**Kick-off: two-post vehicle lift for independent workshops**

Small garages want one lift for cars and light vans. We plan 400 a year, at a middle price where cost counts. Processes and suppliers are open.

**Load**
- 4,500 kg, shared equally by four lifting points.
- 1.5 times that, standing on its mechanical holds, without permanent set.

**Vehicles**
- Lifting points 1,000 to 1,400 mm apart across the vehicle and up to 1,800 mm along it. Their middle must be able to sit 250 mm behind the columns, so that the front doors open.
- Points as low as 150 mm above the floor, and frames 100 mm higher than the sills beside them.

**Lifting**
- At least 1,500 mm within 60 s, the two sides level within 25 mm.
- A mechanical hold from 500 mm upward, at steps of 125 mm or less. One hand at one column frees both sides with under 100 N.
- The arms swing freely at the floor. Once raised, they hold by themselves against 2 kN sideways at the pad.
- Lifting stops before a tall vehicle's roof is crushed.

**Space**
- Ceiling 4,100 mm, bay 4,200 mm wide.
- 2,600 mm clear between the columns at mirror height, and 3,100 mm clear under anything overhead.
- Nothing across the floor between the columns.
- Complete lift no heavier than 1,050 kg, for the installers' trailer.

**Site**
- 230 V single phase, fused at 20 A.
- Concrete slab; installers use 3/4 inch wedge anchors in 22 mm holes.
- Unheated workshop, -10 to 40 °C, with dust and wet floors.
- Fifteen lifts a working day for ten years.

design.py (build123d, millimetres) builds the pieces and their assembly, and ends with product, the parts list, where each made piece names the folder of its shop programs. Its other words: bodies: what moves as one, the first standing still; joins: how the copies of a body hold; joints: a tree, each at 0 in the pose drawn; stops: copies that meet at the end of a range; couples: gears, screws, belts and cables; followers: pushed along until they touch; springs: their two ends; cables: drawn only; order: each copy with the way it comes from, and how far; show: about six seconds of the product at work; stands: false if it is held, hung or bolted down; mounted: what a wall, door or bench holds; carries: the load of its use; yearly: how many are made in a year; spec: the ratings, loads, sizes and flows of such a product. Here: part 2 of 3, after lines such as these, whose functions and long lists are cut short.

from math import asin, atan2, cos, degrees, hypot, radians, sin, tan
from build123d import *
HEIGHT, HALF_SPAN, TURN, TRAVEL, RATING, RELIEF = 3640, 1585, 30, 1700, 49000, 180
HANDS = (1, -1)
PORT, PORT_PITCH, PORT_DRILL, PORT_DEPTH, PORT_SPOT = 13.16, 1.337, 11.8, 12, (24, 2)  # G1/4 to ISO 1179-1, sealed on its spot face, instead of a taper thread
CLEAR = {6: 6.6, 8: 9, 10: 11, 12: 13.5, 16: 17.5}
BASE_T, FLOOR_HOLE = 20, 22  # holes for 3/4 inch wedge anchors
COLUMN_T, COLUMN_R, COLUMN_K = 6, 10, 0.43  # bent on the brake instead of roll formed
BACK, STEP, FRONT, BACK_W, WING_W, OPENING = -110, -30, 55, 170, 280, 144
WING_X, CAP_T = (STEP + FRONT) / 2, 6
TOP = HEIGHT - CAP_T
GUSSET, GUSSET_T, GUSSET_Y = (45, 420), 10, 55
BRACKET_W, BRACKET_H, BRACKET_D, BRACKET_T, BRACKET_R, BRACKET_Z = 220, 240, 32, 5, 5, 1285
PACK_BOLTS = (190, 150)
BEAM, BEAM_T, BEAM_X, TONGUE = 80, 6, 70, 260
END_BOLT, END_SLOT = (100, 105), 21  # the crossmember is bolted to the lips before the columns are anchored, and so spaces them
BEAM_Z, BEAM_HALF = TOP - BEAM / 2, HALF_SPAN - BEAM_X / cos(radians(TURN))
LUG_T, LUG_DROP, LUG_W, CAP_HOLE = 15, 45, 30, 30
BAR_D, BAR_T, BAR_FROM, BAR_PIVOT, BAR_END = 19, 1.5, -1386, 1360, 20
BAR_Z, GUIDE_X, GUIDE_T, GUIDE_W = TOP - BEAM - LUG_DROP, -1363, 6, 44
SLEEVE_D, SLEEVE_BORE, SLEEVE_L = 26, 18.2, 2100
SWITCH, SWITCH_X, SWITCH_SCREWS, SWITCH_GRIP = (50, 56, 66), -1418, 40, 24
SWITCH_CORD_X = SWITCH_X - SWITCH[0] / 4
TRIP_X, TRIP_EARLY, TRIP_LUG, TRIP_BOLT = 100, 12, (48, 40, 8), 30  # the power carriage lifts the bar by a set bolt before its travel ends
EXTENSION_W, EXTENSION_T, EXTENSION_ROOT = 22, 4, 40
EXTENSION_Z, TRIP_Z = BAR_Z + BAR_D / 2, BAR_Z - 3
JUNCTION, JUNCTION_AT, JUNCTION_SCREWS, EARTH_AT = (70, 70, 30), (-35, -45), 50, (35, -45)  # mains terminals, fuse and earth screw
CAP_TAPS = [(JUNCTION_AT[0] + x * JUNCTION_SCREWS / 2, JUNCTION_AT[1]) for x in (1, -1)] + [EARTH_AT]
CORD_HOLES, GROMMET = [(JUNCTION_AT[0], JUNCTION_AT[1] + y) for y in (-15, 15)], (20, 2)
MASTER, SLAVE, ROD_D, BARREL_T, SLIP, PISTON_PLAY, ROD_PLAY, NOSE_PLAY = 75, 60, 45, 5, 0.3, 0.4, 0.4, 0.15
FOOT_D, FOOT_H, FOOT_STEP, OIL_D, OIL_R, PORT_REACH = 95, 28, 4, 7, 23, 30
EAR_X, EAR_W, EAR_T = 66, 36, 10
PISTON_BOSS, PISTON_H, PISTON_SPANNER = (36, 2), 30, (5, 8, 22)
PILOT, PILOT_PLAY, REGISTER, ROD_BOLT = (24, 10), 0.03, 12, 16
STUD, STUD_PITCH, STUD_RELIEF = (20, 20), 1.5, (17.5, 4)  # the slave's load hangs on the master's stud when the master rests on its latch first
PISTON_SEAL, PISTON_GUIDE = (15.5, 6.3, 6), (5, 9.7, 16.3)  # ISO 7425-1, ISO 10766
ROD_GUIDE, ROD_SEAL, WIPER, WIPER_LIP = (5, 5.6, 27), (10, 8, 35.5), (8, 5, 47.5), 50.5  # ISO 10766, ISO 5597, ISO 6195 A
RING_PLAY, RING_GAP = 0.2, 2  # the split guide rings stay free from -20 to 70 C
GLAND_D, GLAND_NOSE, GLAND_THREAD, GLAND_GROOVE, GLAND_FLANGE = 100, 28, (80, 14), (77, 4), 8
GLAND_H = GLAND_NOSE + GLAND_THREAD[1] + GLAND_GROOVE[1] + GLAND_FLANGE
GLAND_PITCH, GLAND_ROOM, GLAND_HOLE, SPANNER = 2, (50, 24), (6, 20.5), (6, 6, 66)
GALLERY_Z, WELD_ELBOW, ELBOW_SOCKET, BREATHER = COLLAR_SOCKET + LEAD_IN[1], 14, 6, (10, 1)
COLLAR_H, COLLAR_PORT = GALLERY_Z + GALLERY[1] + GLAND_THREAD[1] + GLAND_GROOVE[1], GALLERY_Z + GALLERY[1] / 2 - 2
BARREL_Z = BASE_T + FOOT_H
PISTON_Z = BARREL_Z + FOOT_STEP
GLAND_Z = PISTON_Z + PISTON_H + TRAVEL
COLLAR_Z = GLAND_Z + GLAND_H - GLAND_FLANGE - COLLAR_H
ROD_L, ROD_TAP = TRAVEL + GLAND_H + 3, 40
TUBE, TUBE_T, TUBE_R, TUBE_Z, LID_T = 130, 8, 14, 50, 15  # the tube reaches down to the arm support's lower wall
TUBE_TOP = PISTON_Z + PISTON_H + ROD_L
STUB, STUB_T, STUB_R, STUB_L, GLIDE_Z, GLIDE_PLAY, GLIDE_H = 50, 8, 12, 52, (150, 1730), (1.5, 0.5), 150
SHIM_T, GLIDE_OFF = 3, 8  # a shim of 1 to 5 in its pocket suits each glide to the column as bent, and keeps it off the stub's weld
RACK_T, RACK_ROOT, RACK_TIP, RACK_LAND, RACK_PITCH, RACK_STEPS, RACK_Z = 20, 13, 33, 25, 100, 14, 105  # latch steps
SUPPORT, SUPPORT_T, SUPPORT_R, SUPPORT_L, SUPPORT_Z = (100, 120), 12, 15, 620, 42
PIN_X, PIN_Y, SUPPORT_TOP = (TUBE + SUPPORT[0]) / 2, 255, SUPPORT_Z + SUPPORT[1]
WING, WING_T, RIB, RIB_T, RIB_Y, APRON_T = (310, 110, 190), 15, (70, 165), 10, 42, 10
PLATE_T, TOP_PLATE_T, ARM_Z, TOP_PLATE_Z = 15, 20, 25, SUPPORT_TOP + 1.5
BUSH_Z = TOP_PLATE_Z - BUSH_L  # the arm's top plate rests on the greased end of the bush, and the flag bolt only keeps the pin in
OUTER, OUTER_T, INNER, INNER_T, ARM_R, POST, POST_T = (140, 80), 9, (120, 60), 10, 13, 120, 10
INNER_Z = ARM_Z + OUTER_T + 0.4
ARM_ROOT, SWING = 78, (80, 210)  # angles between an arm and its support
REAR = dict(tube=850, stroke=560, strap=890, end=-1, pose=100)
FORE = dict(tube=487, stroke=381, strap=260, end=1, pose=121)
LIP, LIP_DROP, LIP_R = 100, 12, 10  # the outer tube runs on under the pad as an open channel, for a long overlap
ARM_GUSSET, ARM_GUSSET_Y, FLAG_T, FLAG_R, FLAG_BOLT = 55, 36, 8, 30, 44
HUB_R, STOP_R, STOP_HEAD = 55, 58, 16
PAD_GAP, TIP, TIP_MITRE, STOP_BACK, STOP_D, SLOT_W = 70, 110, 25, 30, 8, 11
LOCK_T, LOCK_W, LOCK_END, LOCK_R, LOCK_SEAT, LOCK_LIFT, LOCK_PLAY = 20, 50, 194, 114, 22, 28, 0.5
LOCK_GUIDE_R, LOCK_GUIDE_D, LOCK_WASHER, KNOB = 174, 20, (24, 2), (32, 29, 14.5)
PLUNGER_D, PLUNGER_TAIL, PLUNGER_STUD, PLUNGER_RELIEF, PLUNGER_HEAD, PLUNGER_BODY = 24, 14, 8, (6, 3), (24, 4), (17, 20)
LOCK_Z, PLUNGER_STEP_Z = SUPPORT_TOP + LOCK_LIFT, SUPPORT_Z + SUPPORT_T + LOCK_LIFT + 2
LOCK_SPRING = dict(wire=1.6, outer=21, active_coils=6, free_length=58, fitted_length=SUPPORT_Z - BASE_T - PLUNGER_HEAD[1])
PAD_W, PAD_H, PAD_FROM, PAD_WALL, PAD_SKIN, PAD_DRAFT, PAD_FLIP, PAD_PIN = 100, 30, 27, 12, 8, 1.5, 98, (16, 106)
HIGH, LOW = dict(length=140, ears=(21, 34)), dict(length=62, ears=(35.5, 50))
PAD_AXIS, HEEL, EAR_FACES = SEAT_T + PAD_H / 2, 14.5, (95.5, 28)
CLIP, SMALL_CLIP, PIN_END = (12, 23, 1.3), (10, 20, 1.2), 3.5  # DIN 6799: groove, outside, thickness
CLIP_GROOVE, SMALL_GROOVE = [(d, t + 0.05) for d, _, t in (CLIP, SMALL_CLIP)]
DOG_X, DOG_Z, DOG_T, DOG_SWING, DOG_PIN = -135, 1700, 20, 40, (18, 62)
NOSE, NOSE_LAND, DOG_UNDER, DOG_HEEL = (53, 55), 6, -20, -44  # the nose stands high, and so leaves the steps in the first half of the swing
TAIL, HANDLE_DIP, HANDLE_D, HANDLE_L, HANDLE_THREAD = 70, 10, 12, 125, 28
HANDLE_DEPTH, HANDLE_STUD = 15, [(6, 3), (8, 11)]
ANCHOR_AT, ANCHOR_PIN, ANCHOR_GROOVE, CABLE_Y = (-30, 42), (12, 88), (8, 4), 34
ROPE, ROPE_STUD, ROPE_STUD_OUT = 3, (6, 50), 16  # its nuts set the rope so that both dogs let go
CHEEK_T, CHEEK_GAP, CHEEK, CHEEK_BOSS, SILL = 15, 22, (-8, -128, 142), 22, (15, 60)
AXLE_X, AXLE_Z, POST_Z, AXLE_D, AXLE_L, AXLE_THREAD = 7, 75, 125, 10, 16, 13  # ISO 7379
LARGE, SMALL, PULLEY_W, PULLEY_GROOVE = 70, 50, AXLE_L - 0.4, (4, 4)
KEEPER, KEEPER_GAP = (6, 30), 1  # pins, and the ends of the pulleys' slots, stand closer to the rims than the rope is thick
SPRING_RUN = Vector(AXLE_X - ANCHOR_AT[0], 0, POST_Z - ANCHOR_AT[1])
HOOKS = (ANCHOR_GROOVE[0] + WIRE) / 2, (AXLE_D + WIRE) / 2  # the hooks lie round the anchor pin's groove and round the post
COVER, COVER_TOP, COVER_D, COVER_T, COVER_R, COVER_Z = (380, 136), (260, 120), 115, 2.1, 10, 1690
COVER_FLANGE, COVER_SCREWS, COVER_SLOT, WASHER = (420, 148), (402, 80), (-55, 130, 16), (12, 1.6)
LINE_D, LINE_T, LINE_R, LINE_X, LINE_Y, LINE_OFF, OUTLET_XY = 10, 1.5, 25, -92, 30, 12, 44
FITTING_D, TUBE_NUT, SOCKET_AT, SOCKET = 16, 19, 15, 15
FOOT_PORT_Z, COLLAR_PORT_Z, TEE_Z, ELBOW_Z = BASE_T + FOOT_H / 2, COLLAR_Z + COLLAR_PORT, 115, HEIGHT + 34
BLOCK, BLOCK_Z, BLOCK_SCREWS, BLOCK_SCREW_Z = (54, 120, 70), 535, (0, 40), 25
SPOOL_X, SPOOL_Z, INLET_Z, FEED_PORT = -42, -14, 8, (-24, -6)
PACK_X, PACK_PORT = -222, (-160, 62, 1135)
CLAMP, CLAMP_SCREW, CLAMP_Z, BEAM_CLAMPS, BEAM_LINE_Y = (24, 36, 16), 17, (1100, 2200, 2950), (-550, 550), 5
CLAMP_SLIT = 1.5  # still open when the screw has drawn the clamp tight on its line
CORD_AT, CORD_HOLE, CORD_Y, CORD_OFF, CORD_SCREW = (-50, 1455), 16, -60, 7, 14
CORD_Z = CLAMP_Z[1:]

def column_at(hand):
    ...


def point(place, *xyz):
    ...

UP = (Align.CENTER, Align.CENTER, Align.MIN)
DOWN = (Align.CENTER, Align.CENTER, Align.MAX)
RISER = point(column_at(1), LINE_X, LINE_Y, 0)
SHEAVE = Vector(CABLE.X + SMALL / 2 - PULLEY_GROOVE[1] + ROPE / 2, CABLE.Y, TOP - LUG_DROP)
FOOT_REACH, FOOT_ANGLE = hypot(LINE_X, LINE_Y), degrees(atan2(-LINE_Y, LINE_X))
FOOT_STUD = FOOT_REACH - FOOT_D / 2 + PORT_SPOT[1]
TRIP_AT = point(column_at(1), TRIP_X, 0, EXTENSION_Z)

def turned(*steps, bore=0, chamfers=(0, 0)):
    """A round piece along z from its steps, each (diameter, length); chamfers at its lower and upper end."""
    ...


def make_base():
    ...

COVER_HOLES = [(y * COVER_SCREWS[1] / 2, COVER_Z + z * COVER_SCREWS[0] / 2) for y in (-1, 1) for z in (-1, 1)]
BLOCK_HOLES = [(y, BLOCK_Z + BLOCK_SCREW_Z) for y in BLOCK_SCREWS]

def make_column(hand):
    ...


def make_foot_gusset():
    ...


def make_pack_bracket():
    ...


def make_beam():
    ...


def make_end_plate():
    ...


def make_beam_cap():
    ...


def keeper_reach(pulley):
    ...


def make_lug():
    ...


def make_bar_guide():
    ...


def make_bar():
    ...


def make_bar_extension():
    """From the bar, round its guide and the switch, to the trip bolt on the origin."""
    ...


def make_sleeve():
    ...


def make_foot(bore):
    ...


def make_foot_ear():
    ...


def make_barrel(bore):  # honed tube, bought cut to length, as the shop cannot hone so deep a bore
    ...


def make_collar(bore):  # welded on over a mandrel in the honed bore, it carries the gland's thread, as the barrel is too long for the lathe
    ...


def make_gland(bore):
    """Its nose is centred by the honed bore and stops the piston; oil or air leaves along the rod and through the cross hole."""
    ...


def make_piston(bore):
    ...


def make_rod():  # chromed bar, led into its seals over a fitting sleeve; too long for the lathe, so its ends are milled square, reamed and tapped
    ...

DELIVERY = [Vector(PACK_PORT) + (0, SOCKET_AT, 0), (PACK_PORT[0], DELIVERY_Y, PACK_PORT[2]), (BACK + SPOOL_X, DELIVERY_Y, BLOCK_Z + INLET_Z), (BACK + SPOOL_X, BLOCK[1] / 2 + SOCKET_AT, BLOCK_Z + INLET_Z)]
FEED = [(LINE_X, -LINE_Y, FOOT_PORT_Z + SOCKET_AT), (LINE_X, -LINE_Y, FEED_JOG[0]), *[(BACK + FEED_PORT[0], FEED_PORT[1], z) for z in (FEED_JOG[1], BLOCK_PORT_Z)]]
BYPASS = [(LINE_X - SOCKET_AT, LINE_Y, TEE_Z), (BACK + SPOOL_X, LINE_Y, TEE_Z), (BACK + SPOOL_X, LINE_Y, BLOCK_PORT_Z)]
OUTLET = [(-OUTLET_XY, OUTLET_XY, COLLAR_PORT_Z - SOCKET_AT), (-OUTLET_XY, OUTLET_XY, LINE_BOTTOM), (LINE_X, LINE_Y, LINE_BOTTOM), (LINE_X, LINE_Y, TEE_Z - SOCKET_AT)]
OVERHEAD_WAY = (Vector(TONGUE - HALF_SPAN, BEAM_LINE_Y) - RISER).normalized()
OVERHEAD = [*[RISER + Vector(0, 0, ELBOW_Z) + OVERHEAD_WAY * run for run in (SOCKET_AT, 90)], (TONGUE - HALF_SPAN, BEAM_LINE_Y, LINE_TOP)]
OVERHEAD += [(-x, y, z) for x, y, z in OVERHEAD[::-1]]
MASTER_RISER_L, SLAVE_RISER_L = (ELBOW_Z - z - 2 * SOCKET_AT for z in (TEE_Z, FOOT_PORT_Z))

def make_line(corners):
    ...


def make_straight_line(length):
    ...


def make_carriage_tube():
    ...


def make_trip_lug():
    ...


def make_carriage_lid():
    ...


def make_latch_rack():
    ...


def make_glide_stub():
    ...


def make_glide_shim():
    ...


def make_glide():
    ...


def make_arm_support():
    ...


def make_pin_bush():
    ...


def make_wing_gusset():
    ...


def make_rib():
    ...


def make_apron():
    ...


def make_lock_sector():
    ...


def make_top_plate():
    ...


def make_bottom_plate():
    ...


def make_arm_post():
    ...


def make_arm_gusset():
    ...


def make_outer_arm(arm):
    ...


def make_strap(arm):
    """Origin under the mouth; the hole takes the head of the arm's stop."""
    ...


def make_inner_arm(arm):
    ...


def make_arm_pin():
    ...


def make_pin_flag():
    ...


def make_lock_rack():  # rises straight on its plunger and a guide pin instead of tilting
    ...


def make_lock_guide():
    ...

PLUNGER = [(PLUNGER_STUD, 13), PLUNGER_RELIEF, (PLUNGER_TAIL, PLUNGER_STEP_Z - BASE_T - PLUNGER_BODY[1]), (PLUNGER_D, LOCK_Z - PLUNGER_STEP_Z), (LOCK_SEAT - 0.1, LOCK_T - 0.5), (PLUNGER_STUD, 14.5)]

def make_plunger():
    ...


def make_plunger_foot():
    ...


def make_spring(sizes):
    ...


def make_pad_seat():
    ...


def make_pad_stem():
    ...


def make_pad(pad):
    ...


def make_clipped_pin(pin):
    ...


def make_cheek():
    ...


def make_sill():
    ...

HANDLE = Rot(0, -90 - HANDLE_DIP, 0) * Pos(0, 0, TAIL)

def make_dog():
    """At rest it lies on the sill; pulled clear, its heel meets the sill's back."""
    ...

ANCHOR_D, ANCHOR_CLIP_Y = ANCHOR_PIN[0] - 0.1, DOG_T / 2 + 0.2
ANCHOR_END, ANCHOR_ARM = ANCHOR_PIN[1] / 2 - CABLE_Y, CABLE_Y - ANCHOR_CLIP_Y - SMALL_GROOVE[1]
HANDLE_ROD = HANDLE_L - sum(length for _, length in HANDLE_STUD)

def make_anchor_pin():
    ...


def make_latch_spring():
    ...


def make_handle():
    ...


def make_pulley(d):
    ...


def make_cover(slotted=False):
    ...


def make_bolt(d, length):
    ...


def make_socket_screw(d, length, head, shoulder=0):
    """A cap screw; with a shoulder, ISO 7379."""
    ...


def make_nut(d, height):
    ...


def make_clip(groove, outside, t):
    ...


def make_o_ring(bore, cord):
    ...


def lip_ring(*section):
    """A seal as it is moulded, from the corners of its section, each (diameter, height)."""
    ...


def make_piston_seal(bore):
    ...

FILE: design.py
def make_rod_seal():
    outer = ROD_D + ROD_SEAL[0]
    return lip_ring((ROD_D - 1, 0.7), (ROD_D + 2, 0.7), ((ROD_D + outer) / 2, 4.5), (outer - 2, 0.7), (outer + 1, 0.7), (outer - 0.4, ROD_SEAL[1]), (ROD_D + 0.4, ROD_SEAL[1]))

def make_wiper():
    outer = ROD_D + WIPER[0]
    return lip_ring((ROD_D + 1, 0), (outer + 0.2, 0), (outer + 0.2, 4.8), (WIPER_LIP - 1, 4.8), (ROD_D + 1, 8), (ROD_D - 1, 8))


def make_guide_ring(outside, groove):
    with BuildPart() as part:
        add(turned((outside, groove[1] - 0.2), bore=outside - groove[0] + RING_PLAY))
        Box(outside, RING_GAP, 3 * groove[1], align=(Align.MIN, Align.CENTER, Align.CENTER), mode=Mode.SUBTRACT)
    return part.part


def make_ball_knob():
    d, height, depth = KNOB
    with BuildPart() as part:
        with Locations((0, 0, height - d / 2)):
            Sphere(d / 2)
        split(bisect_by=Plane.XY)
        Hole(8 / 2, depth)
    return part.part


def tube_leg():
    """A fitting's leg with its nut, along z."""
    with BuildPart() as part:
        Cylinder(FITTING_D / 2, SOCKET_AT, align=UP)
        with BuildSketch(Plane.XY.offset(SOCKET_AT)):
            RegularPolygon(TUBE_NUT / 2, 6, major_radius=False)
        extrude(amount=SOCKET)
        add(turned((OIL_D, SOCKET_AT), (LINE_D, SOCKET)), mode=Mode.SUBTRACT)
    return part.part


def make_fitting(*legs):
    """An elbow or tee; each leg is given by its angle from z toward x."""
    with BuildPart() as part:
        Box(*[FITTING_D + 1] * 3)
        with Locations(*[Rot(0, angle, 0) for angle in legs]):
            add(tube_leg())
            Cylinder(OIL_D / 2, SOCKET_AT, align=UP, mode=Mode.SUBTRACT)
        Box(*[OIL_D + 1] * 3, mode=Mode.SUBTRACT)
    return part.part


def make_fuse_elbow():
    """Its stud is set by a lock nut, which presses an O-ring and its retaining ring on the port's spot face."""
    with BuildPart() as part:
        add(make_fitting(0))
        with Locations(Rot(0, -90, 0)):
            with Locations((0, 0, OIL_D)):
                add(turned((FITTING_D, FOOT_STUD - OIL_D - 3), (PORT_SPOT[0] - 2, 3), (PORT, PORT_DEPTH)))
        with BuildSketch(Plane.YZ.offset(3 - FOOT_STUD)):
            RegularPolygon(TUBE_NUT / 2, 6, major_radius=False)
        extrude(amount=7)
        with Locations(Rot(0, -90, 0)):
            Cylinder(OIL_D / 2, FOOT_REACH, align=UP, mode=Mode.SUBTRACT)
    return part.part


def make_weld_elbow():
    with BuildPart() as part:
        with Locations(Pos(0, 0, FITTING_D / 2) * Rot(180, 0, 0)):
            Cylinder(FITTING_D / 2, FITTING_D / 2 + SOCKET_AT + 8, align=UP)
        with Locations(Rot(0, -90, 0)):
            Cylinder(WELD_ELBOW / 2 - 0.05, hypot(OUTLET_XY, OUTLET_XY) - GLAND_D / 2 + ELBOW_SOCKET, align=UP)
            Cylinder(OIL_D / 2, GLAND_D, align=UP, mode=Mode.SUBTRACT)
        with Locations(Pos(0, 0, 5) * Rot(180, 0, 0)):
            add(turned((OIL_D + 1, SOCKET_AT + 5), (LINE_D, SOCKET)), mode=Mode.SUBTRACT)
    return part.part


def make_breather():
    with BuildPart() as part:
        with BuildSketch():
            RegularPolygon(13 / 2, 6, major_radius=False)
        extrude(amount=4)
        Cone(5.5, 4, 10, align=UP)
        Cylinder(BREATHER[0] / 2, 7, align=DOWN)
        Hole(4 / 2)
    return part.part


def make_top_elbow():
    with BuildPart() as part:
        add(make_fitting(90, 180))
        with Locations((0, 0, FITTING_D / 2)):
            add(turned((10, 5), (6, 7)))  # bleed screw
    return part.part


def make_cord_clip():
    with BuildPart() as part:
        with BuildSketch(Plane.YZ):
            with Locations((0, CORD_OFF)):
                Circle(CORD_OFF)
            Rectangle(CORD_SCREW + 6, 2, align=(Align.MIN, Align.MIN))
            with Locations((0, CORD_OFF)):
                Circle(CORD_OFF - 2.2, mode=Mode.SUBTRACT)
        extrude(amount=6, both=True)
        with Locations((0, CORD_SCREW)):
            Hole(CLEAR[6] / 2)
    return part.part


def make_earth_lug():
    with BuildPart() as part:
        Cylinder(6, 2, align=UP)
        with Locations((-7, 0, 0)):
            Box(10, 6, 6, align=(Align.MAX, Align.CENTER, Align.MIN))
        Box(8, 6, 2, align=(Align.MAX, Align.CENTER, Align.MIN))
        Hole(6.4 / 2)
    return part.part


def make_clamp():
    with BuildPart() as part:
        with BuildSketch(Plane.XY):
            with Locations((0, -CLAMP_SCREW / 2)):
                RectangleRounded(CLAMP[2], CLAMP[1], 3)
        extrude(amount=CLAMP[0])
        with Locations(Location((0, 0, LINE_OFF), (0, 90, 0))):
            Hole(LINE_D / 2)
            Box(CLAMP_SLIT, CLAMP[1], CLAMP[2], align=(Align.CENTER, Align.MAX, Align.CENTER), mode=Mode.SUBTRACT)
        with Locations((0, -CLAMP_SCREW)):
            Hole(CLEAR[6] / 2)
    return part.part


def make_cord_gland():
    with BuildPart() as part:
        with Locations((0, 0, -8)):
            add(turned((CORD_HOLE, 8), (21, 3.5), (15.2, 2), (21.2, 19.5), bore=10, chamfers=(0, 3)))
    return part.part


def make_valve_block():
    """Origin on the column's back. The pump's gallery feeds the master; the spool joins it to the slave's circuit."""
    under = -BLOCK[2] / 2
    with BuildPart() as part:
        Box(*BLOCK, align=(Align.MAX, Align.CENTER, Align.CENTER))
        with Locations(Location((-BLOCK[0], -36, INLET_Z), (0, -90, 0))):
            add(turned((36, 22), (28, 22), (18, 14), chamfers=(0, 3)))  # lowering-speed cartridge
        with Locations(Location((SPOOL_X, BLOCK[1] / 2, INLET_Z), (-90, 0, 0))):
            add(tube_leg())
            Cylinder(OIL_D / 2 + 0.5, BLOCK[1] / 2 - FEED_PORT[1] + OIL_D, align=DOWN, mode=Mode.SUBTRACT)
        with Locations(*[Location((*at, under), (180, 0, 0)) for at in (FEED_PORT, (SPOOL_X, LINE_Y))]):
            add(tube_leg())
            Cylinder(OIL_D / 2, INLET_Z - under, align=DOWN, mode=Mode.SUBTRACT)
        with Locations(Location((SPOOL_X, FEED_PORT[1], INLET_Z), (0, 90, 0))):
            Cylinder(OIL_D / 2 + 1, FEED_PORT[0] - SPOOL_X + OIL_D, align=UP, mode=Mode.SUBTRACT)
        with Locations(Location((SPOOL_X, -BLOCK[1] / 2, SPOOL_Z), (-90, 0, 0))):
            Cylinder(16 / 2, BLOCK[1] - 5, align=UP, mode=Mode.SUBTRACT)  # lapped to its spool
        with Locations(*[Location((0, y, z - BLOCK_Z), (0, 90, 0)) for y, z in BLOCK_HOLES]):
            Hole(CLEAR[6] / 2, BLOCK[0])
    return part.part


def make_bypass_lever():
    with BuildPart() as part:
        with Locations(Rot(-90, 0, 0) * Pos(0, 0, -12.2)):
            add(turned((22, 12), (16, BLOCK[1] - 5)))
        with Locations(Location((0, BLOCK[1] / 2 + LINE_Y, 0), (0, 90, 0))):
            Hole(OIL_D / 2, 10)
        with Locations(Pos(0, -6, 0) * Rot(0, 222, 0)):
            Cylinder(4, 100, align=UP)
    return part.part

def make_power_pack():
    """Motor with its foot, switch box and capacitor, manifold and tank; origin on the floor under its axis."""
    foot = BACK - BRACKET_D - PACK_X
    with BuildPart() as part:
        with Locations((0, 0, 1160)):
            add(turned((140, 25), (160, 25), (152, 170), (160, 28), (70, 8)))
        fillet(edges().filter_by_position(Axis.Z, 1407, 1409).sort_by(SortBy.RADIUS)[-1], 10)
        with Locations((5, 0, PACK_PORT[2])):
            Box(140, 2 * PACK_PORT[1], 50)
        with Locations((foot, 0, BRACKET_Z)):
            Box(5, BRACKET_W, 200, align=(Align.MAX, Align.CENTER, Align.CENTER))
            Box(30, 90, 120, align=(Align.MAX, Align.CENTER, Align.CENTER))
            with Locations(Plane.YZ), GridLocations(*PACK_BOLTS, 2, 2):
                Hole(CLEAR[8] / 2, 5)
        with BuildSketch(Plane.XY.offset(1275)):
            with Locations((-98, 0)):
                RectangleRounded(64, 80, 6)
            with Locations((-10, -85)):
                RectangleRounded(56, 50, 20)
        extrude(amount=110)
        with Locations((-105, 0, 1385)):
            add(turned((22, 6), (18, 14), bore=10))
        with Locations(Location((-130, 0, 1330), (0, -90, 0))):
            Hole(18.4 / 2, 10)
        with Locations(Location((PACK_PORT[0] - PACK_X, *PACK_PORT[1:]), (-90, 0, 0))):
            add(tube_leg())
        with Locations(*[Location((x, -PACK_PORT[1], PACK_PORT[2]), (90, 0, 0)) for x in (30, -25)]):
            Cylinder(13, 16, align=UP)  # lowering and check cartridges
        add(pack_tank())
    return part.part


def pack_tank():
    with BuildPart() as part:
        with BuildSketch(Plane.XZ):
            Polygon((-98, 590), (78, 590), (78, 1110), (-55, 1110), (-98, 1085), align=None)
        extrude(amount=76, both=True)
        fillet(edges(), 14)
        with Locations(Pos(-78, 0, 1092) * Rot(0, -30, 0)):
            add(turned((26, 22), (42, 22), chamfers=(0, 4)))  # filler cap
        with BuildSketch(Plane.XZ.offset(76), Plane.XZ.offset(-74)):
            with Locations((-10, 830)), GridLocations(80, 0, 2, 1):
                RectangleRounded(50, 400, 8)
        extrude(amount=-2, mode=Mode.SUBTRACT)
    return part.part


def make_lowering_lever():
    with BuildPart() as part:
        Box(24, 8, 34, align=(Align.CENTER, Align.MAX, Align.CENTER))
        with Locations(Pos(0, -4, 0) * Rot(165, 0, 0)):
            Cylinder(4, 150, align=UP)
            with Locations((0, 0, 150)):
                Sphere(15)
    return part.part

def make_switch():
    with BuildPart() as part:
        with BuildSketch():
            RectangleRounded(*SWITCH[:2], 5)
        extrude(amount=-SWITCH[2])
        with Locations((SWITCH[0] / 2, 0, 2 - LUG_DROP - BAR_D / 2)):
            Box(24, 12.4, 16, mode=Mode.SUBTRACT)
        with Locations(Location((0, 0, -SWITCH[2]), (180, 0, 0))), GridLocations(0, SWITCH_SCREWS, 1, 2):
            CounterBoreHole(CLEAR[6] / 2, 5.5, SWITCH[2] - SWITCH_GRIP)
        with Locations((SWITCH_CORD_X - SWITCH_X, 0, 0)):
            CounterBoreHole(10 / 2, GROMMET[0] / 2 + 1, GROMMET[1] + 1, 8)
    return part.part


def make_switch_lever():
    with BuildPart() as part:
        Box(30, 12, 3, align=(Align.MIN, Align.CENTER, Align.MAX))
    return part.part


INLET = Location((0, JUNCTION[1] / 2, 13), (-90, 0, 0))


def make_junction_box():
    with BuildPart() as part:
        with BuildSketch():
            RectangleRounded(JUNCTION[0], JUNCTION[1], 8)
        extrude(amount=JUNCTION[2])
        chamfer(edges().group_by(Axis.Z)[-1], 5)
        with Locations((0, 0, JUNCTION[2])), GridLocations(JUNCTION_SCREWS, 0, 2, 1):
            CounterBoreHole(CLEAR[6] / 2, 6, JUNCTION[2] - 14)
        with Locations(*[Vector(at) - Vector(JUNCTION_AT) for at in CORD_HOLES]):
            Hole(GROMMET[0] / 2 + 1, 12)
        with Locations(INLET):
            Hole(CORD_HOLE / 2, 8.5)
    return part.part


# ---- Places

COLUMNS = LEFT, RIGHT = [column_at(hand) for hand in HANDS]
SIDES = list(zip(COLUMNS, HANDS))
TO_X, TO_BACK, TO_Y = Rot(0, 90, 0), Rot(0, -90, 0), {1: Rot(-90, 0, 0), -1: Rot(90, 0, 0)}
FLIP = {1: Rot(0, 0, 0), -1: Rot(180, 0, 0)}
DOGS = [c * Pos(DOG_X, 0, DOG_Z) for c in COLUMNS]
KINDS = [(arm, c, hand) for arm in (REAR, FORE) for c, hand in SIDES]
ENDS = [hand * arm["end"] for arm, c, hand in KINDS]
PINS = [c * Pos(PIN_X, end * PIN_Y) for (arm, c, hand), end in zip(KINDS, ENDS)]
LOCKS = [pin * Rot(0, 0, -90 * end) for pin, end in zip(PINS, ENDS)]
ARMS = [lock * Rot(0, 0, end * arm["pose"]) for lock, end, (arm, c, hand) in zip(LOCKS, ENDS, KINDS)]
FLAGS = [a * Pos(0, 0, TOP_PLATE_Z + TOP_PLATE_T) for a in ARMS]
ROOTS = [a * Pos(ARM_ROOT, 0) for a in ARMS]
TIPS = [root * Pos(arm["tube"] + PAD_GAP, 0, INNER_Z + INNER[1]) for root, (arm, c, hand) in zip(ROOTS, KINDS)]
PADS = [tip * Pos(0, 0, PAD_AXIS) for tip in TIPS]
GLIDES = [c * Pos(WING_X, side * TUBE / 2, z) * TO_Y[side] for c in COLUMNS for z in GLIDE_Z for side in (1, -1)]
AXLES = [dog * Pos(AXLE_X, -hand * (CHEEK_GAP / 2 + CHEEK_T), hand * AXLE_Z) * TO_Y[-hand] for dog, hand in zip(DOGS, HANDS)]
SHEAVES = [Pos(hand * SHEAVE.X, SHEAVE.Y + AXLE_L / 2, SHEAVE.Z) * TO_Y[-1] for hand in HANDS]
POSTS = [dog * Pos(AXLE_X, hand * (CHEEK_GAP / 2 + CHEEK_T), POST_Z) * TO_Y[hand] for dog, hand in zip(DOGS, HANDS)]
SPRINGS = [dog * Plane((ANCHOR_AT[0], hand * CABLE_Y, ANCHOR_AT[1]), x_dir=(SPRING_RUN.Z, 0, -SPRING_RUN.X), z_dir=SPRING_RUN).location * Pos(0, 0, -HOOKS[0]) for dog, hand in zip(DOGS, HANDS)]
ROPE_ENDS = [dog * Pos(ANCHOR_AT[0], -hand * CABLE_Y, ANCHOR_AT[1]) * Rot(0, 45 - 45 * hand, 0) for dog, hand in zip(DOGS, HANDS)]
CORD_CLIPS = [LEFT * Pos(BACK + COLUMN_T, CORD_Y, z) * TO_X for z in CORD_Z]
PACK_HOLES = [LEFT * Pos(BACK - BRACKET_D, y * PACK_BOLTS[0] / 2, BRACKET_Z + z * PACK_BOLTS[1] / 2) for y in (1, -1) for z in (1, -1)]
COVERS = [c * Pos(BACK, 0, COVER_Z) * TO_BACK for c in COLUMNS]
CLAMPS = [c * Pos(BACK + COLUMN_T, hand * LINE_Y, z) * TO_X * Rot(0, 0, 90 + 90 * hand) for c, hand in SIDES for z in CLAMP_Z] + [Location((x, BEAM_LINE_Y, TOP), (0, 0, 180)) for x in BEAM_CLAMPS]
PACK, VALVE, BAR = LEFT * Pos(PACK_X, 0, 0), LEFT * Pos(BACK, 0, BLOCK_Z), Pos(BAR_PIVOT, 0, BAR_Z)
SPOOL, LEVER, BUTTON = VALVE * Pos(SPOOL_X, -BLOCK[1] / 2, SPOOL_Z), PACK * Pos(30, -PACK_PORT[1] - 16.2, PACK_PORT[2]), PACK * Pos(-124, 0, 1330) * TO_BACK
TRIP = Pos(SWITCH_X + SWITCH[0] / 2 - 11, 0, BAR_Z - BAR_D / 2)
END_BOLTS = [c * Pos(BEAM_X, side * END_BOLT[0], TOP - END_BOLT[1]) * TO_X for c in COLUMNS for side in (1, -1)]
KEEPERS = [Pos(0, 0, keeper_reach(SMALL)) * sheave for sheave in SHEAVES] + [Pos(0, 0, -keeper_reach(LARGE)) * AXLES[1]]
MOUTHS = [root * Pos(arm["tube"] + LIP, 0, ARM_Z) for root, (arm, c, hand) in zip(ROOTS, KINDS)]
APRON = Plane((TUBE / 2 + WING_T + 8, 0, SUPPORT_TOP + RIB[1]), x_dir=(RIB[0] - 8, 0, 8 - RIB[1]), z_dir=(RIB[1] - 8, 0, RIB[0] - 8)).location


def copies(piece, places):
    return [place * piece for place in places]


def on_columns(piece, *places):
    return copies(piece, [c * place for c in COLUMNS for place in places])


def clips(places, y):
    return [place * TO_Y[side] * Pos(0, 0, y + 0.02) for place in places for side in (1, -1)]


if __name__ == "__main__":
    assembly = Compound(children=[
        *copies(make_base(), [c * Pos(0, 0, BASE_T / 2) * FLIP[hand] for c, hand in SIDES]),  # Base
        LEFT * Pos(0, 0, BASE_T) * make_column(1),  # Power column
        RIGHT * Pos(0, 0, BASE_T) * make_column(-1),  # Slave column
        *on_columns(make_foot_gusset(), *[Location((BACK, y, BASE_T), (0, 0, 180)) for y in (GUSSET_Y, -GUSSET_Y)]),  # Foot gusset
        LEFT * Pos(BACK - BRACKET_D, 0, BRACKET_Z) * make_pack_bracket(),  # Pack bracket
        Pos(0, 0, BEAM_Z) * make_beam(),  # Beam
        *copies(make_end_plate(), [c * Location(((FRONT + BEAM_X) / 2, 0, TOP), (0, 0, 90 - 90 * hand)) for c, hand in SIDES]),  # End plate
        *copies(make_beam_cap(), [c * Pos(0, 0, TOP + CAP_T / 2) * FLIP[hand] for c, hand in SIDES]),  # Beam cap
        *copies(turned((24, 2.5), bore=13), END_BOLTS),  # Beam washer
        *copies(make_bolt(12, 40), [at * Pos(0, 0, FRONT - COLUMN_T - BEAM_X) * FLIP[-1] for at in END_BOLTS]),  # Beam bolt
        *copies(make_nut(12, 10.8), [at * Pos(0, 0, 2.5) for at in END_BOLTS]),  # Beam nut
        *copies(make_lug(), [Pos(s.position) * Pos(0, LUG_T / 2) for s in SHEAVES] + [BAR * Pos(0, 10 + LUG_T / 2)]),  # Lug
        Pos(GUIDE_X, 0, BAR_Z) * make_bar_guide(),  # Bar guide
        BAR * make_bar(),  # Shut-off bar
        Pos(TRIP_AT) * make_bar_extension(),  # Bar extension
        Pos(TRIP_AT.X, TRIP_AT.Y, TRIP_Z + TRIP_BOLT) * make_bolt(8, TRIP_BOLT),  # Trip bolt
        *copies(make_nut(8, 6.8), [Pos(TRIP_AT) * at for at in (Pos(0, 0, EXTENSION_T), FLIP[-1])]),  # Trip nut
        Pos(-SLEEVE_L / 2, 0, BAR_Z) * TO_X * make_sleeve(),  # Foam sleeve
        BAR * TO_Y[-1] * Pos(0, 0, 10) * make_socket_screw(8, AXLE_THREAD, (16, 7), 20),  # Bar bolt
        Pos(SWITCH_X, 0, TOP - BEAM) * make_switch(),  # Limit switch
        TRIP * make_switch_lever(),  # Switch lever
        *copies(make_socket_screw(6, 30, (10, 6)), [Pos(SWITCH_X, y * SWITCH_SCREWS / 2, TOP - BEAM - SWITCH_GRIP) * FLIP[-1] for y in (1, -1)]),  # Switch screw
        *copies(turned((CORD_HOLE + 1.6, GROMMET[1]), (CORD_HOLE, CAP_T), GROMMET, bore=10, chamfers=(1, 0)), [LEFT * Pos(*at, TOP - GROMMET[1]) for at in CORD_HOLES] + [Pos(SWITCH_CORD_X, 0, TOP - BEAM + BEAM_T + GROMMET[1]) * FLIP[-1]]),  # Grommet
        LEFT * Pos(*JUNCTION_AT, HEIGHT) * make_junction_box(),  # Junction box
        *copies(make_socket_screw(6, 20, (10, 6)), [LEFT * Pos(*at, HEIGHT + 14) for at in CAP_TAPS[:2]]),  # Box screw
        LEFT * Pos(*EARTH_AT, HEIGHT) * make_earth_lug(),  # Earth lug
        LEFT * Pos(*EARTH_AT, HEIGHT + 2) * make_socket_screw(6, 8, (10, 6)),  # Earth screw
        LEFT * Location((0, 0, BASE_T), (0, 0, FOOT_ANGLE)) * make_foot(MASTER),  # Master foot
        RIGHT * Location((0, 0, BASE_T), (0, 0, FOOT_ANGLE)) * make_foot(SLAVE),  # Slave foot
        *on_columns(make_foot_ear(), Pos(0, 0, BASE_T)),  # Foot ear
        *on_columns(make_bolt(12, 25), Pos(EAR_X, 0, BASE_T + EAR_T)),  # Foot bolt
        LEFT * Pos(0, 0, BARREL_Z) * make_barrel(MASTER),  # Master barrel
        RIGHT * Pos(0, 0, BARREL_Z) * make_barrel(SLAVE),  # Slave barrel
        LEFT * Location((0, 0, COLLAR_Z), (0, 0, 135)) * make_collar(MASTER),  # Master collar
        RIGHT * Location((0, 0, COLLAR_Z), (0, 0, 135)) * make_collar(SLAVE),  # Slave collar
        RIGHT * Rot(0, 0, 135) * Pos(GLAND_D / 2, 0, COLLAR_PORT_Z) * TO_X * make_breather(),  # Breather
        LEFT * Pos(0, 0, PISTON_Z) * make_piston(MASTER),  # Master piston
        RIGHT * Pos(0, 0, PISTON_Z) * make_piston(SLAVE),  # Slave piston
        LEFT * Pos(0, 0, PISTON_Z + PISTON_SEAL[2]) * make_piston_seal(MASTER),  # Master seal
        RIGHT * Pos(0, 0, PISTON_Z + PISTON_SEAL[2]) * make_piston_seal(SLAVE),  # Slave seal
        LEFT * Pos(0, 0, PISTON_Z + PISTON_GUIDE[2]) * make_guide_ring(MASTER - RING_PLAY, PISTON_GUIDE),  # Master guide ring
        RIGHT * Pos(0, 0, PISTON_Z + PISTON_GUIDE[2]) * make_guide_ring(SLAVE - RING_PLAY, PISTON_GUIDE),  # Slave guide ring
        *on_columns(make_rod(), Pos(0, 0, TUBE_TOP - ROD_L / 2)),  # Rod
        LEFT * Pos(0, 0, GLAND_Z) * make_gland(MASTER),  # Master gland
        RIGHT * Pos(0, 0, GLAND_Z) * make_gland(SLAVE),  # Slave gland
        *on_columns(make_guide_ring(ROD_D + ROD_GUIDE[0], ROD_GUIDE), Pos(0, 0, GLAND_Z + ROD_GUIDE[2])),  # Rod guide ring
        *on_columns(make_rod_seal(), Pos(0, 0, GLAND_Z + ROD_SEAL[2])),  # Rod seal
        *on_columns(make_wiper(), Pos(0, 0, GLAND_Z + WIPER[2])),  # Wiper
        *on_columns(make_o_ring(76, 3), Pos(0, 0, GLAND_Z + GLAND_H - GLAND_FLANGE - GLAND_GROOVE[1] / 2)),  # Gland seal
        *on_columns(make_bolt(ROD_BOLT, 40), Pos(0, 0, TUBE_TOP + LID_T)),  # Rod bolt
        *on_columns(make_fuse_elbow(), Location((LINE_X, -LINE_Y, FOOT_PORT_Z), (0, 0, FOOT_ANGLE))),  # Fuse elbow
        LEFT * Location((-OUTLET_XY, OUTLET_XY, COLLAR_PORT_Z), (0, 0, 135)) * make_weld_elbow(),  # Collar elbow
        LEFT * Pos(LINE_X, LINE_Y, TEE_Z) * make_fitting(0, 180, -90),  # Tee
        *copies(make_top_elbow(), [Plane((hand * RISER.X, RISER.Y, ELBOW_Z), x_dir=(hand * OVERHEAD_WAY.X, OVERHEAD_WAY.Y, 0), z_dir=(0, 0, 1)).location for hand in HANDS]),  # Top elbow
        LEFT * make_line(DELIVERY),  # Delivery line
        LEFT * make_line(FEED),  # Feed line
        LEFT * make_line(BYPASS),  # Bypass line
        LEFT * make_line(OUTLET),  # Outlet line
        LEFT * Pos(LINE_X, LINE_Y, TEE_Z + SOCKET_AT) * make_straight_line(MASTER_RISER_L),  # Master riser
        RIGHT * Pos(LINE_X, -LINE_Y, FOOT_PORT_Z + SOCKET_AT) * make_straight_line(SLAVE_RISER_L),  # Slave riser
        make_line(OVERHEAD),  # Overhead line
        *copies(make_clamp(), CLAMPS),  # Line clamp
        *copies(make_socket_screw(6, 30, (10, 6)), [c * Pos(0, -CLAMP_SCREW, CLAMP[0]) for c in CLAMPS]),  # Clamp screw
        *copies(make_cord_clip(), CORD_CLIPS),  # Cord clip
        *copies(make_socket_screw(6, 8, (10, 6)), [c * Pos(0, CORD_SCREW, 2) for c in CORD_CLIPS]),  # Cord screw
        VALVE * make_valve_block(),  # Valve block
        SPOOL * make_bypass_lever(),  # Bypass lever

        *copies(make_socket_screw(6, 60, (10, 6)), [LEFT * Pos(BACK - BLOCK[0], y, z) * TO_BACK for y, z in BLOCK_HOLES]),  # Block screw
        PACK * make_power_pack(),  # Power pack
        LEVER * make_lowering_lever(),  # Lowering lever
        BUTTON * turned((18, 14), chamfers=(0, 2)),  # Up button
        *copies(make_bolt(8, 20), [at * Pos(-5, 0) * TO_BACK for at in PACK_HOLES]),  # Pack bolt
        *copies(make_nut(8, 9.2), [at * Pos(BRACKET_T, 0) * TO_X for at in PACK_HOLES]),  # Pack nut
        *copies(make_cord_gland(), [LEFT * Pos(BACK, *CORD_AT) * TO_BACK, LEFT * Pos(*JUNCTION_AT, HEIGHT) * INLET]),  # Cord gland
        *on_columns(make_carriage_tube(), Pos(0, 0, TUBE_Z)),  # Carriage tube
        *on_columns(make_carriage_lid(), Pos(0, 0, TUBE_TOP)),  # Carriage lid
        LEFT * Pos(TUBE / 2, 0, TRIP_Z + TRIP_EARLY - TRAVEL) * make_trip_lug(),  # Trip lug
        *on_columns(make_latch_rack(), Pos(-TUBE / 2, 0, RACK_Z)),  # Latch rack
        *copies(make_glide_stub(), GLIDES),  # Glide stub
        *copies(make_glide_shim(), [at * Pos(0, 0, STUB_L) for at in GLIDES]),  # Glide shim
        *copies(make_glide(), [at * Pos(0, 0, GLIDE_OFF) for at in GLIDES]),  # Glide
        *on_columns(make_arm_support(), Pos(PIN_X, 0, SUPPORT_Z + SUPPORT[1] / 2)),  # Arm support

        *copies(make_pin_bush(), [pin * Pos(0, 0, BUSH_Z) for pin in PINS]),  # Pin bush
        *on_columns(make_wing_gusset(), Pos(TUBE / 2, 0, SUPPORT_TOP)),  # Wing gusset
        *on_columns(make_rib(), *[Pos(TUBE / 2 + WING_T, y, SUPPORT_TOP) for y in (RIB_Y, -RIB_Y)]),  # Rib
        *on_columns(make_apron(), APRON),  # Apron
        *copies(make_socket_screw(10, 12, (STOP_HEAD, 10)), [lock * Pos(STOP_R, 0, SUPPORT_Z) * FLIP[-1] for lock in LOCKS]),  # Swing stop
        *copies(make_lock_rack(), [lock * Pos(0, 0, LOCK_Z) for lock in LOCKS]),  # Lock rack
        *copies(make_lock_guide(), [lock * Pos(LOCK_GUIDE_R, 0, SUPPORT_Z - 1) for lock in LOCKS]),  # Lock guide
        *copies(make_plunger(), [lock * Pos(LOCK_R, 0, BASE_T + PLUNGER_HEAD[1]) for lock in LOCKS]),  # Plunger
        *copies(make_plunger_foot(), [lock * Pos(LOCK_R, 0, BASE_T) for lock in LOCKS]),  # Plunger foot
        *copies(make_spring(LOCK_SPRING), [lock * Pos(LOCK_R, 0, BASE_T + PLUNGER_HEAD[1]) for lock in LOCKS]),  # Lock spring
        *copies(turned(LOCK_WASHER, bore=8.4), [lock * Pos(LOCK_R, 0, LOCK_Z + LOCK_T) for lock in LOCKS]),  # Lock washer
        *copies(make_ball_knob(), [lock * Pos(LOCK_R, 0, LOCK_Z + LOCK_T + LOCK_WASHER[1]) for lock in LOCKS]),  # Lock knob
        *copies(make_top_plate(), [a * Pos(0, 0, TOP_PLATE_Z + TOP_PLATE_T / 2) for a in ARMS]),  # Top plate
        *copies(make_lock_sector(), [a * Location((0, 0, TOP_PLATE_Z), (0, 0, -end * sum(SWING) / 2)) for a, end in zip(ARMS, ENDS)]),  # Lock sector
        *copies(make_bottom_plate(), [a * Pos(0, 0, ARM_Z + PLATE_T / 2) * FLIP[-end] for a, end in zip(ARMS, ENDS)]),  # Bottom plate
        *copies(make_arm_post(), [root * Pos(POST / 2, 0, ARM_Z + OUTER[1]) for root in ROOTS]),  # Arm post
        *copies(make_arm_gusset(), [root * Pos(POST, y, ARM_Z + OUTER[1]) for root in ROOTS for y in (ARM_GUSSET_Y, -ARM_GUSSET_Y)]),  # Arm gusset
        *copies(make_outer_arm(REAR), [root * Pos(0, 0, ARM_Z + OUTER[1] / 2) for root in ROOTS[:2]]),  # Rear outer arm
        *copies(make_outer_arm(FORE), [root * Pos(0, 0, ARM_Z + OUTER[1] / 2) for root in ROOTS[2:]]),  # Front outer arm
        *copies(make_strap(REAR), MOUTHS[:2]),  # Rear strap
        *copies(make_strap(FORE), MOUTHS[2:]),  # Front strap
        *copies(make_inner_arm(REAR), [tip * Pos(0, 0, -INNER[1] / 2) for tip in TIPS[:2]]),  # Rear inner arm
        *copies(make_inner_arm(FORE), [tip * Pos(0, 0, -INNER[1] / 2) for tip in TIPS[2:]]),  # Front inner arm
        *copies(make_bolt(STOP_D, 20), [root * Pos(arm["tube"] - STOP_BACK, 0, ARM_Z) * FLIP[-1] for root, (arm, c, hand) in zip(ROOTS, KINDS)]),  # Arm stop
        *copies(make_arm_pin(), [a * Pos(0, 0, ARM_Z) for a in ARMS]),  # Arm pin
        *copies(make_pin_flag(), FLAGS),  # Pin flag
        *copies(make_bolt(8, 20), [flag * Pos(FLAG_BOLT, 0, FLAG_T) for flag in FLAGS]),  # Flag bolt
        *copies(make_pad_seat(), TIPS),  # Pad seat
        *copies(make_pad_stem(), TIPS),  # Pad stem
        *copies(make_pad(HIGH), PADS),  # High pad
        *copies(make_pad(LOW), [pad * Rot(0, 0, 180) for pad in PADS]),  # Low pad
        *copies(make_clipped_pin(PAD_PIN), [pad * TO_Y[1] * Pos(0, 0, -PAD_PIN[1] / 2) for pad in PADS]),  # Pad pin
        *copies(make_clip(*CLIP), [at for places, pin in ((PADS, PAD_PIN), (DOGS, DOG_PIN)) for at in clips(places, pin[1] / 2 - PIN_END - CLIP_GROOVE[1])]),  # Clip
        *copies(make_cheek(), [dog * Pos(0, side * (CHEEK_GAP + CHEEK_T) / 2) for dog in DOGS for side in (1, -1)]),  # Cheek
        *on_columns(make_sill(), Pos(BACK, 0, DOG_Z + DOG_UNDER)),  # Sill
        *copies(make_dog(), DOGS),  # Dog
        *copies(make_clipped_pin(DOG_PIN), [dog * TO_Y[1] * Pos(0, 0, -DOG_PIN[1] / 2) for dog in DOGS]),  # Latch pin
        *copies(make_anchor_pin(), [end * TO_Y[hand] * Pos(0, 0, -ANCHOR_END) for end, hand in zip(ROPE_ENDS, HANDS)]),  # Anchor pin
        *copies(make_clip(*SMALL_CLIP), clips([dog * Pos(ANCHOR_AT[0], 0, ANCHOR_AT[1]) for dog in DOGS], ANCHOR_CLIP_Y)),  # Anchor clip
        *copies(turned(ROPE_STUD), [end * TO_BACK * Pos(0, 0, -ROPE_STUD_OUT) for end in ROPE_ENDS]),  # Rope stud
        *copies(make_nut(6, 5.2), [end * side * Pos(0, 0, ANCHOR_D / 2) for end in ROPE_ENDS for side in (TO_X, TO_BACK)]),  # Rope nut
        *copies(make_latch_spring(), SPRINGS),  # Latch spring
        DOGS[0] * HANDLE * Pos(0, 0, -HANDLE_DEPTH) * make_handle(),  # Handle
        DOGS[0] * HANDLE * make_nut(HANDLE_D, 10.8),  # Handle nut
        DOGS[0] * HANDLE * Pos(0, 0, HANDLE_ROD - HANDLE_DEPTH) * make_ball_knob(),  # Handle knob
        *copies(make_pulley(LARGE), [axle * Pos(0, 0, 0.2) for axle in AXLES]),  # Large pulley
        *copies(make_pulley(SMALL), [axle * Pos(0, 0, 0.2) for axle in SHEAVES]),  # Small pulley
        *copies(make_socket_screw(8, AXLE_THREAD, (16, 7), AXLE_L), [axle * Pos(0, 0, AXLE_L) for axle in AXLES + SHEAVES + POSTS]),  # Shoulder bolt
        *copies(turned(KEEPER, bore=3.6), [at * Pos(0, 0, AXLE_L - KEEPER[1]) for at in KEEPERS]),  # Rope keeper
        COVERS[0] * make_cover(True),  # Power cover
        COVERS[1] * make_cover(),  # Slave cover
        *on_columns(turned(WASHER, bore=6.4), *[Pos(BACK - COVER_T, y, z) * TO_BACK for y, z in COVER_HOLES]),  # Cover washer
        *on_columns(make_socket_screw(6, 10, (10, 6)), *[Pos(BACK - COVER_T - WASHER[1], y, z) * TO_BACK for y, z in COVER_HOLES]),  # Cover screw
    ])


# ---- The product

S355, S235, PIN_STEEL, FREE, IRON = "structural steel S355", "mild steel S235", "alloy steel 42CrMo4", "free-cutting steel 11SMnPb30", "ductile iron"  # 42CrMo4 bar is bought quenched and tempered
DARK, LIGHT, ZINC = "black paint", "#cfcfca paint", "zinc steel"
MADE = {
    (S355, DARK): "Base, Power column, Slave column, Foot gusset, End plate, Cheek, Sill, Master foot, Slave foot, Foot ear, Master collar, Slave collar, Pad seat, Pad stem",
    (S235, DARK): "Pack bracket, Beam, Beam cap, Lug, Bar guide, Shut-off bar, Bar extension, Delivery line, Feed line, Bypass line, Outlet line, Master riser, Slave riser, Overhead line",
    (S355, LIGHT): "Carriage tube, Carriage lid, Trip lug, Latch rack, Glide stub, Arm support, Pin bush, Lock guide, Wing gusset, Rib, Apron, Top plate, Bottom plate, Arm post, Arm gusset, Rear outer arm, Front outer arm, Rear strap, Front strap, Rear inner arm, Front inner arm",
    (S235, ZINC): "Pin flag, Glide shim",
    (PIN_STEEL, ZINC): "Arm pin, Pad pin, Latch pin, Anchor pin, Plunger, Handle",
    (PIN_STEEL, LIGHT): "Lock sector",
    (PIN_STEEL, "blackened steel"): "Dog, Lock rack",
    (FREE, ZINC): "Plunger foot, Large pulley, Small pulley",
    (IRON, "cast iron"): "Master piston, Slave piston, Master gland, Slave gland",
    (IRON, DARK): "High pad, Low pad",
    ("hardened shaft steel", "chrome"): "Rod",
    ("spring steel", "blackened steel"): "Lock spring, Latch spring",
    ("HDPE", "white plastic"): "Glide",
    ("ABS", "black plastic"): "Power cover, Slave cover",
}


def thread(male, d, pitch, start, end):
    return {"male": male, "d": d, "pitch": pitch, "from": list(start), "to": list(end)}


def unit(name, finish=ZINC, material="steel", *threads, **more):
    return {"bought": name, "finish": finish, "material": material, **({"threads": list(threads)} if threads else {}), **more}


PACK_UNIT = f"hydraulic power pack 230 V 3 kW, 10 l/min, {RELIEF} bar relief, check and lowering valves, up button, thermal cut-out, 13 l tank"
VALVE_UNIT, SWITCH_UNIT = "valve block 315 bar with lowering-speed cartridge and spring-closed bypass valve", "limit switch 230 V 20 A with sprung lever, held closed by the bar"
# Shoulder bolts, stop screws, flag bolts, rod bolts, pistons, plunger feet and knobs are set with thread-locking adhesive
BOUGHT = {
    **{name: {"bought": size} for name, size in {
        "Beam bolt": "ISO4017 M12x40", "Beam nut": "ISO4032 M12", "Beam washer": "ISO7089 M12", "Trip bolt": "ISO4017 M8x30", "Trip nut": "ISO4032 M8",
        "Foot bolt": "ISO4017 M12x25", "Rod bolt": "ISO4017 M16x40", "Pack bolt": "ISO4017 M8x20", "Arm stop": "ISO4017 M8x20", "Flag bolt": "ISO4017 M8x20",
        "Switch screw": "ISO4762 M6x30", "Box screw": "ISO4762 M6x20", "Block screw": "ISO4762 M6x60", "Cover screw": "ISO4762 M6x10", "Swing stop": "ISO4762 M10x12",
        "Cord screw": "ISO4762 M6x8", "Handle nut": "ISO4032 M12", "Pack nut": "ISO7040 M8", "Rope nut": "ISO4032 M6", "Cover washer": "ISO7089 M6", "Clip": "DIN6799 12", "Anchor clip": "DIN6799 10"}.items()},
    "Clamp screw": {"bought": "ISO4762 M6x30", "finish": "stainless steel"},  # A2-70
    "Earth screw": {"bought": "ISO4762 M6x8", "finish": "stainless steel"},  # A2-70
    "Gland seal": {"bought": "ORING 76x3", "material": "rubber NBR"},  # 90 Shore A
    **{f"{name} seal": unit(f"double-acting polyurethane piston seal ISO 7425-1 {bore} x {bore - PISTON_SEAL[0]} x 6.3, 400 bar", "blue plastic", "TPU") for name, bore in (("Master", MASTER), ("Slave", SLAVE))},
    "Rod seal": unit("polyurethane U-cup ISO 5597 45 x 55 x 8, 400 bar", "blue plastic", "TPU"),
    "Wiper": unit("polyurethane wiper ISO 6195 A 45 x 53 x 5", "blue plastic", "TPU"),
    **{f"{name} guide ring": unit(f"split guide ring ISO 10766 for {d}, {groove[1]} x 2.5", "black plastic", "phenolic laminate") for name, d, groove in (("Master", MASTER, PISTON_GUIDE), ("Slave", SLAVE, PISTON_GUIDE), ("Rod", ROD_D, ROD_GUIDE))},
    "Breather": unit("sintered breather plug M10x1", "brass", "brass", thread(True, *BREATHER, (0, 0, 0), (0, 0, -7))),
    "Rope keeper": unit("spring pin ISO 8752 6x30", "blackened steel", "spring steel"),
    **{name: unit(f"shoulder bolt ISO 7379 10x{n} M8", "blackened steel", "steel", thread(True, 8, 1.25, (0, 0, -n), (0, 0, -n - AXLE_THREAD))) for name, n in (("Shoulder bolt", AXLE_L), ("Bar bolt", 20))},
    **dict.fromkeys(("Lock knob", "Handle knob"), unit("ball knob DIN 319 32 M8", "black plastic", "bakelite", thread(False, 8, 1.25, (0, 0, 0), (0, 0, KNOB[2])))),
    **{f"{name} barrel": unit(f"honed cylinder tube {bore} H8 x {bore + 2 * BARREL_T}, cut to length", DARK, S355) for name, bore in (("Master", MASTER), ("Slave", SLAVE))},
    "Lock washer": unit("washer ISO 7093 8"),
    "Rope stud": unit("threaded terminal M6, swaged on 3 wire rope", "stainless steel", "stainless steel 316", thread(True, 6, 1, (0, 0, 0), (0, 0, ROPE_STUD[1]))),
    "Cord clip": unit("cable clip 9.5", "black plastic", "PA6"),
    "Earth lug": unit("serrated ring terminal M6 for the earth wire", "tin", "copper"),
    "Foam sleeve": unit("foam sleeve for 19 tube, 26 outside", "dark grey plastic", "foam"),
    "Cord gland": {"bought": "GLAND M16", "finish": "black plastic"},
    "Grommet": unit("grommet 10 for a 16 hole in 6 plate", "black rubber", "rubber EPDM"),
    "Line clamp": unit("tube clamp 10", "black plastic", "PP"),
    "Junction box": unit("junction box with mains terminals L, N, PE, 230 V, time-lag fuse 20 A in L, cord grips", "black plastic", "PC", thread(False, CORD_HOLE, 1.5, INLET.position, point(INLET, 0, 0, -8.5))),
    "Limit switch": unit(SWITCH_UNIT, "black plastic", "PBT-GF30"),
    "Switch lever": unit(SWITCH_UNIT),
    "Fuse elbow": unit("adjustable elbow G1/4 with O-ring and lock nut to 10L tube, with velocity fuse 15 l/min", ZINC, "steel", thread(True, PORT, PORT_PITCH, (-FOOT_STUD, 0, 0), (-FOOT_STUD - PORT_DEPTH, 0, 0))),
    "Collar elbow": unit("socket-weld elbow for 10 tube", DARK, S235),
    "Tee": unit("equal tee ISO 8434-1 10L"),
    "Top elbow": unit("equal elbow ISO 8434-1 10L with bleed screw"),
    "Valve block": unit(VALVE_UNIT, DARK, "aluminium"),
    "Bypass lever": unit(VALVE_UNIT, "blackened steel"),
    "Power pack": unit(PACK_UNIT, DARK, "steel", grams=33000),
    "Lowering lever": unit(PACK_UNIT, "blackened steel"),
    "Up button": unit(PACK_UNIT, "black plastic", "PA6"),
}
PIECES = {name: {"folder": name.lower().replace(" ", "_").replace("-", "_"), "material": material, "finish": finish} for (material, finish), names in MADE.items() for name in names.split(", ")} | BOUGHT

PISTON_TOP = PISTON_H + PILOT[1] + STUD_RELIEF[1] + STUD[1]
PIECES["Rod"]["threads"] = [thread(False, d, pitch, (0, 0, end * (ROD_L / 2 - start)), (0, 0, end * (ROD_L / 2 - ROD_TAP))) for d, pitch, end, start in ((ROD_BOLT, 2, 1, 0), (STUD[0], STUD_PITCH, -1, REGISTER + 1.5))]
PIECES["Dog"]["threads"] = [thread(False, HANDLE_D, 1.75, HANDLE.position, point(HANDLE, 0, 0, -HANDLE_DEPTH - 3))]
PIECES["Handle"]["threads"] = [thread(True, HANDLE_D, 1.75, (0, 0, 0), (0, 0, HANDLE_THREAD)), thread(True, 8, 1.25, (0, 0, HANDLE_L), (0, 0, HANDLE_L - HANDLE_STUD[1][1]))]
PLUNGER_L = sum(length for _, length in PLUNGER)
PIECES["Plunger"]["threads"] = [thread(True, PLUNGER_STUD, 1.25, (0, 0, a), (0, 0, b)) for a, b in ((0, PLUNGER[0][1]), (PLUNGER_L, PLUNGER_L - PLUNGER[-1][1] + 2))]
PIECES["Plunger foot"]["threads"] = [thread(False, PLUNGER_STUD, 1.25, (0, 0, 0), (0, 0, PLUNGER_BODY[1]))]
for name in ("Master", "Slave"):
    PIECES[f"{name} piston"]["threads"] = [thread(True, STUD[0], STUD_PITCH, (0, 0, PISTON_TOP), (0, 0, PISTON_TOP - STUD[1]))]
    PIECES[f"{name} gland"]["threads"] = [thread(True, GLAND_THREAD[0], GLAND_PITCH, (0, 0, GLAND_NOSE), (0, 0, GLAND_NOSE + GLAND_THREAD[1]))]
    PIECES[f"{name} collar"]["threads"] = [thread(False, GLAND_THREAD[0], GLAND_PITCH, (0, 0, COLLAR_H - GLAND_GROOVE[1]), (0, 0, COLLAR_H - GLAND_GROOVE[1] - GLAND_THREAD[1]))]

X, Y, Z = Vector(1, 0, 0), Vector(0, 1, 0), Vector(0, 0, 1)
bodies, joins, joints, stops, followers, springs, order, arm_steps = {"frame": ["Base-1"]}, [], [], [], [], [], [], []


def each(name, k, n):
    """The n copies of a piece that belong to side or arm k."""
    return [f"{name}-{(k - 1) * n + i + 1}" for i in range(n)]


def put(names, toward=None, travel=80):
    return {"put": [names] if isinstance(names, str) else names, **({"from": toward, "travel": travel} if toward is not None else {})}


def put_along(names, *path):
    return put(names) | {"path": path}


def group(name, steps, toward=None, travel=80):
    return [{"group": name, "steps": steps}, put("@" + name, toward, travel)]


def join(kind, to, *names):
    joins.extend([name, to, kind] for name in names)


def joint(name, kind, on, parts, at, axis, span=None, ends=(), **more):
    bodies[name] = list(parts)
    joints.append({"name": name, "type": kind, "on": on, "moves": name, "at": at, "axis": axis, **({"range": list(span)} if span else {}), **more})
    stops.extend({"joint": name, "at": value, "between": pair} for value, pair in zip(span or (), ends))
